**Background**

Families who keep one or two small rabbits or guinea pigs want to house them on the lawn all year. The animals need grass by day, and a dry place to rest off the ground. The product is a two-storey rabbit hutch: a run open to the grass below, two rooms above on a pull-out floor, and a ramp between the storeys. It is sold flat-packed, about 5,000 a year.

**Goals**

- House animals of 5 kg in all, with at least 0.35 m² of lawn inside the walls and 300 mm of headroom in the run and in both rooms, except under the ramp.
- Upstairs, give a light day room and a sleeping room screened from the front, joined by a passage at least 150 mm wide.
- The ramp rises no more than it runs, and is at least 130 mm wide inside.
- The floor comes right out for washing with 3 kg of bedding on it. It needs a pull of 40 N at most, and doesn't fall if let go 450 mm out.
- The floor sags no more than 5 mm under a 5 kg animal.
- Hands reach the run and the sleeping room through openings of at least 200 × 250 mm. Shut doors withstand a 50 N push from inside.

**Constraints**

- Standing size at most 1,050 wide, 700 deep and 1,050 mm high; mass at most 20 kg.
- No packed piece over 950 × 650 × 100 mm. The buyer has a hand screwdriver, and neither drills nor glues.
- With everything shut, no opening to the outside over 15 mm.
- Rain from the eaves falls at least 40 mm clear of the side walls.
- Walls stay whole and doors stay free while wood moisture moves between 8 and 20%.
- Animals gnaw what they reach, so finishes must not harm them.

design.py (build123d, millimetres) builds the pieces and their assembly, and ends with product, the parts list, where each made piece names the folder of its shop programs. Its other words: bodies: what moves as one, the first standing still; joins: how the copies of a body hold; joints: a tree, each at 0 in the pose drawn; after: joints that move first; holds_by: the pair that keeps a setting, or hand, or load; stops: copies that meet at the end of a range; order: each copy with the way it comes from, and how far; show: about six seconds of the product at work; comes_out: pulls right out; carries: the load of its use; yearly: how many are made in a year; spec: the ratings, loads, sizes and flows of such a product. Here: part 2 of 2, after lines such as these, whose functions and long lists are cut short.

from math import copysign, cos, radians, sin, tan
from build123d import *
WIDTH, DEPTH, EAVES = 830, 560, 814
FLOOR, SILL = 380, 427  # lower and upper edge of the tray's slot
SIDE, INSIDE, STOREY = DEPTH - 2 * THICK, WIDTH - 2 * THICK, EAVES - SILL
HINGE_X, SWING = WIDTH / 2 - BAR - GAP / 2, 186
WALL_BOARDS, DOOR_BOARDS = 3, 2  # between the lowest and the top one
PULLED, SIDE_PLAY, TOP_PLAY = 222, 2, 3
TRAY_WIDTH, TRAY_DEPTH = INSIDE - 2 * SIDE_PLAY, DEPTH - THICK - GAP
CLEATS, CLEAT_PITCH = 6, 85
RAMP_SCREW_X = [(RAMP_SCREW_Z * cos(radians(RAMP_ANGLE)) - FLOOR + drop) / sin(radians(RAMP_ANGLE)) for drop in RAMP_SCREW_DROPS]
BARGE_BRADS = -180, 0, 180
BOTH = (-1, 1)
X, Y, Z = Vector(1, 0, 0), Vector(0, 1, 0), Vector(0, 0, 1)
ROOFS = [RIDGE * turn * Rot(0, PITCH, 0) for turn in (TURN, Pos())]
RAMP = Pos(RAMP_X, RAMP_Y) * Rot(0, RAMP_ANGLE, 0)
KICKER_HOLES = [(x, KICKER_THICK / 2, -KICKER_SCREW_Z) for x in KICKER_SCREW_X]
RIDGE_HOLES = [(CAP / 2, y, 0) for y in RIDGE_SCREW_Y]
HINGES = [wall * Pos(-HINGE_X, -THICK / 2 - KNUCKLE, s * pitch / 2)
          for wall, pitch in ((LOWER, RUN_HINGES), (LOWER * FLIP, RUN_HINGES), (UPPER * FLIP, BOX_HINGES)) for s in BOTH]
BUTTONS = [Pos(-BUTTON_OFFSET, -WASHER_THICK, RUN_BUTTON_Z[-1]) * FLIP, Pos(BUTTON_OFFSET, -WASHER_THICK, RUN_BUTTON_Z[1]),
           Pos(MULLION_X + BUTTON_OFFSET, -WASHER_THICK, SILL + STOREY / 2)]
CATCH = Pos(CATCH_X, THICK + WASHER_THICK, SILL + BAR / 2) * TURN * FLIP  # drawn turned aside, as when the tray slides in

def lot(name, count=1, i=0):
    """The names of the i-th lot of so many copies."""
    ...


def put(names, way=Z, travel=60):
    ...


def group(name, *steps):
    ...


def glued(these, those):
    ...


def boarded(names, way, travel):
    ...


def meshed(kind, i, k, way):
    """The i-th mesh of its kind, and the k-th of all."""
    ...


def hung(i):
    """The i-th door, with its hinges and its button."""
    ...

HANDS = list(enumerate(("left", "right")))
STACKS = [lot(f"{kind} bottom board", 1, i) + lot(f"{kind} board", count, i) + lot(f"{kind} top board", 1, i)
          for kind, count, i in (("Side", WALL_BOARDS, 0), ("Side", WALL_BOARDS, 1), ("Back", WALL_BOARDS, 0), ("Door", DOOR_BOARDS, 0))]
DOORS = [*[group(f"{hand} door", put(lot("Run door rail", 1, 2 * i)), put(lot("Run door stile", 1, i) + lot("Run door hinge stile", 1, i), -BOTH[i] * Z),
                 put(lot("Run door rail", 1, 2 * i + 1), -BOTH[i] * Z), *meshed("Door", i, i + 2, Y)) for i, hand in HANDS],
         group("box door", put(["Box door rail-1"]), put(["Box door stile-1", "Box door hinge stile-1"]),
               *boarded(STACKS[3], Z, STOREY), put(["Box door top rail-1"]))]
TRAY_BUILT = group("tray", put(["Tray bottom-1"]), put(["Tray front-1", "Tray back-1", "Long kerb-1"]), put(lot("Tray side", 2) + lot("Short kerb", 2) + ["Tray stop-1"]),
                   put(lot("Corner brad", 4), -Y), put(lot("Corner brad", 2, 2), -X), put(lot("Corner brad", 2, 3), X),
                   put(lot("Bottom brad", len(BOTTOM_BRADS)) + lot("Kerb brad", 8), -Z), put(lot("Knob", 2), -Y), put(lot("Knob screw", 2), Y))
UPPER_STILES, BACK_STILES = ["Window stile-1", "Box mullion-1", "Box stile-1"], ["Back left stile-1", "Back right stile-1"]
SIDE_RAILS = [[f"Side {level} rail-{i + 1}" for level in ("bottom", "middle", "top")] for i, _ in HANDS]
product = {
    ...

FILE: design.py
    # The glue is waterproof. The dowels go dry into posts and runners: the flat panels go together, and come apart again, by screws alone
    "joins": [*[join for i, hand in HANDS for join in glued(SIDE_RAILS[i], [f"Front {hand} post-1", f"Back {hand} post-1"])
                + glued(lot("Run door rail", 2, i), lot("Run door stile", 1, i) + lot("Run door hinge stile", 1, i))
                + glued(lot("Bearer dowel", 2, i) + lot("Bearer dowel", 2, i + 2), lot("Bearer", 1, i))
                + glued(lot("Barge board", 2, i), lot("Roof sheet", 1, i))],
              *glued(lot("Front rail", 2), [*lot("Run stile", 2), "Run mullion-1"]),
              *glued(["Sill-1", "Front gable-1"], UPPER_STILES),
              *glued(["Back rail-1", "Back top rail-1"], lot("Lower back stile", 2)),
              *glued(["Back gable-1", "Back bottom board-2"], BACK_STILES),
              *glued(["Box door rail-1", "Box door top rail-1"], ["Box door stile-1", "Box door hinge stile-1"]),
              *[[peg, stile, "glue"] for peg, stile in zip(lot("Panel dowel", 8), lot("Run stile", 2) + UPPER_STILES[::2] + lot("Lower back stile", 2) + BACK_STILES[::-1])],
              # Boards and partition stand loose in their grooves; the partition lifts out once the roof is unscrewed
              *[[upper, lower, "rests"] for rail, stack in zip([*lot("Side bottom rail", 2), "Back rail-1", "Box door rail-1"], STACKS)
                for lower, upper in zip([rail, *stack], stack)],
              *[["Partition-1", batten, "rests"] for batten in lot("Batten", 2)],
              *glued(["Tread-1"], ["Front string-1", "Back string-1", *lot("Cleat", CLEATS)]),
              # Rim and kerbs are bedded in polyurethane glue, which seals their seams, their corners and the brads under them
              *glued(["Tray bottom-1"], ["Tray front-1", "Tray back-1", "Long kerb-1", *lot("Tray side", 2), *lot("Short kerb", 2), "Tray stop-1"]),
              ["Tray stop-1", "Tray back-1", "glue"],
              *glued(lot("Tray side", 2), ["Tray front-1", "Tray back-1"]), *glued(lot("Short kerb", 2), ["Long kerb-1", "Tray back-1"]),
              *glued(lot("Apex block", 2), lot("Ridge board", 2)), ["Ridge board-1", "Ridge board-2", "glue"],
              ["Batten-1", "Box mullion-1", "glue"], ["Door stop-1", "Run mullion-1", "glue"]],

    "joints": [{"name": "tray", "type": "slide", "on": "hutch", "moves": "tray", "at": [0, 0, FLOOR], "axis": [0, -1, 0],
                "range": [-PULLED, TRAY_DEPTH - PULLED], "comes_out": True},
               *[{"name": door["group"] + " button", "type": "hinge", "on": "hutch", "moves": door["group"] + " button", "at": list(BUTTONS[i].position),
                  "axis": [0, -1, 0], "holds_by": lot("Wave washer", 1, i) + lot("Turn button", 1, i)} for i, door in enumerate(DOORS)],
               {"name": "tray catch", "type": "hinge", "on": "hutch", "moves": "tray catch", "at": list(CATCH.position),
                "axis": [0, 1, 0], "holds_by": ["Wave washer-4", "Tray catch-1"]},
               *[{"name": door["group"], "type": "hinge", "on": "hutch", "moves": door["group"], "at": list(HINGES[2 * i].position),
                  "axis": [0, 0, 1 if i else -1], "range": [0, SWING], "after": {door["group"] + " button": 90}, "holds_by": "hand"} for i, door in enumerate(DOORS)]],
    "stops": [{"joint": "tray", "at": -PULLED, "between": ["Tray front-1", "Front left post-1"]},
              *[{"joint": f"{hand} door", "at": 0, "between": [*lot("Run door stile", 1, i), "Door stop-1"]} for i, hand in HANDS],
              *[{"joint": f"{hand} door", "at": SWING, "between": lot("Run door hinge stile", 1, i) + lot("Run stile", 1, i)} for i, hand in HANDS],
              {"joint": "box door", "at": 0, "between": ["Box door stile-1", "Batten-1"]},
              {"joint": "box door", "at": SWING, "between": ["Box door hinge stile-1", "Box stile-1"]}],
    "order": [
        *[group(f"{hand} side", put([f"Back {hand} post-1"]), put(SIDE_RAILS[i], -Y), *boarded(STACKS[i], -Y, SIDE),
                put([f"Front {hand} post-1"], -Y), *meshed("Side", i, i, -BOTH[i] * X),
                put([*lot("Kicker", 1, i), f"{hand.title()} runner-1"], -BOTH[i] * X),
                put(lot("Kicker screw", len(KICKER_HOLES), i) + lot("Runner screw", 2, i), -BOTH[i] * X)) for i, hand in HANDS],
        *DOORS,
        group("lower front", put(["Front rail-1"]), put([*lot("Run stile", 2), "Run mullion-1"]), put(["Front rail-2"]),
              put(["Door stop-1"], Y), put(lot("Stop brad", 2) + lot("Panel dowel", 2), Y), *hung(0), *hung(1)),
        group("upper front", put(["Sill-1"]), put(UPPER_STILES), put(["Front gable-1"]), *meshed("Window", 0, 4, Y),
              put(["Batten-1"], Y), put(lot("Batten brad", 5) + lot("Panel dowel", 2, 1), Y),
              *[put([name], Y) for name in ("Wave washer-4", "Tray catch-1", "Catch screw-1")], *hung(2)),
        group("lower back", put(["Back rail-1"]), put(lot("Lower back stile", 2)),
              *boarded(STACKS[2], Z, SILL), put(["Back top rail-1"]), put(lot("Panel dowel", 2, 2), -Y)),
        group("upper back", put(["Back gable-1"]), put(BACK_STILES, -Z),
              *boarded(["Gable board-1", *lot("Back board", WALL_BOARDS, 1)[::-1], "Back bottom board-2"], -Z, STOREY),
              put(["Batten-2", *lot("Panel dowel", 2, 3)], -Y), put(lot("Batten brad", 5, 1), Y)),
        group("ramp", put(["Tread-1"]), put(lot("Cleat", CLEATS), RAMP.z_axis.direction), put(lot("Cleat brad", 2 * CLEATS), -RAMP.z_axis.direction),
              put(["Front string-1"], -Y), put(["Back string-1"], Y)),
        group("floor frame", put(["@ramp"]), *[put(names, BOTH[i] * Y) for i in (0, 1) for names in (lot("Bearer", 1, i), lot("Ramp screw", len(RAMP_SCREW_X), i))],
              put(lot("Bearer dowel", 4), -X), put(lot("Bearer dowel", 4, 1), X)),
        *[group(f"{hand} roof", put(lot("Roof sheet", 1, i)), *[put(names, BOTH[i] * BOTH[k] * Y) for k in (0, 1)
                for names in (lot("Barge board", 1, 2 * i + k), lot("Barge brad", len(BARGE_BRADS), 2 * i + k))]) for i, hand in HANDS],
        group("ridge cap", put(["Ridge board-1"]), put(["Ridge board-2"], X),
              *[put(names, BOTH[i] * Y) for i in (0, 1) for names in (lot("Apex block", 1, i), lot("Block brad", 2, i))]),
        group("roof", put(["@ridge cap"]), *[put(names, -ROOFS[i].z_axis.direction) for i, hand in HANDS
              for names in ([f"@{hand} roof"], lot("Ridge screw", len(RIDGE_HOLES), i))]),
        TRAY_BUILT,
        put(["@left side"]), put(["@floor frame"], X), put(["@right side"], X),
        *[put(names, way) for i, (panel, way) in enumerate((("lower front", -Y), ("upper front", -Y), ("lower back", Y), ("upper back", Y)))
          for names in (["@" + panel], lot("Panel screw", 4, i))],
        put(["Partition-1"], Z, DEPTH), put(["@roof"]), *[put(lot("Roof screw", 4, i), ROOFS[i].z_axis.direction) for i in (0, 1)],
        put(["@tray"], -Y, TRAY_DEPTH)],
    "show": [{"move": {"tray": -PULLED}, "seconds": 1}, {"move": {door["group"] + " button": 90 for door in DOORS}, "seconds": 0.7},
             {"move": {door["group"]: 110 for door in DOORS}, "seconds": 1.5}, {"move": {"tray catch": 90}, "seconds": 0.7}, {"move": {door["group"]: 0 for door in DOORS}, "seconds": 1.3},
             {"move": {door["group"] + " button": 0 for door in DOORS}, "seconds": 0.7}, {"move": {"tray": 50}, "seconds": 1.2}],
    "carries": [{"on": ["Tray bottom-1"], "newtons": 80}, {"on": ["Tread-1"], "newtons": 50}],  # an animal of 5 kg, and 3 kg of bedding
    "spec": {"size": [940, None, None],  # a hand pulls a knob, the animal pushes a door with its whole weight, and the full tray hangs 450 out
             "loads": [{"on": on, "newtons": newtons, "way": list(way)} for on, newtons, way in (
                 ("Knob-1", 100, -Y), ("Run door stile-1", 50, -Y), ("Box door stile-1", 50, -Y), ("Kicker-1", 50, Z))]},
}
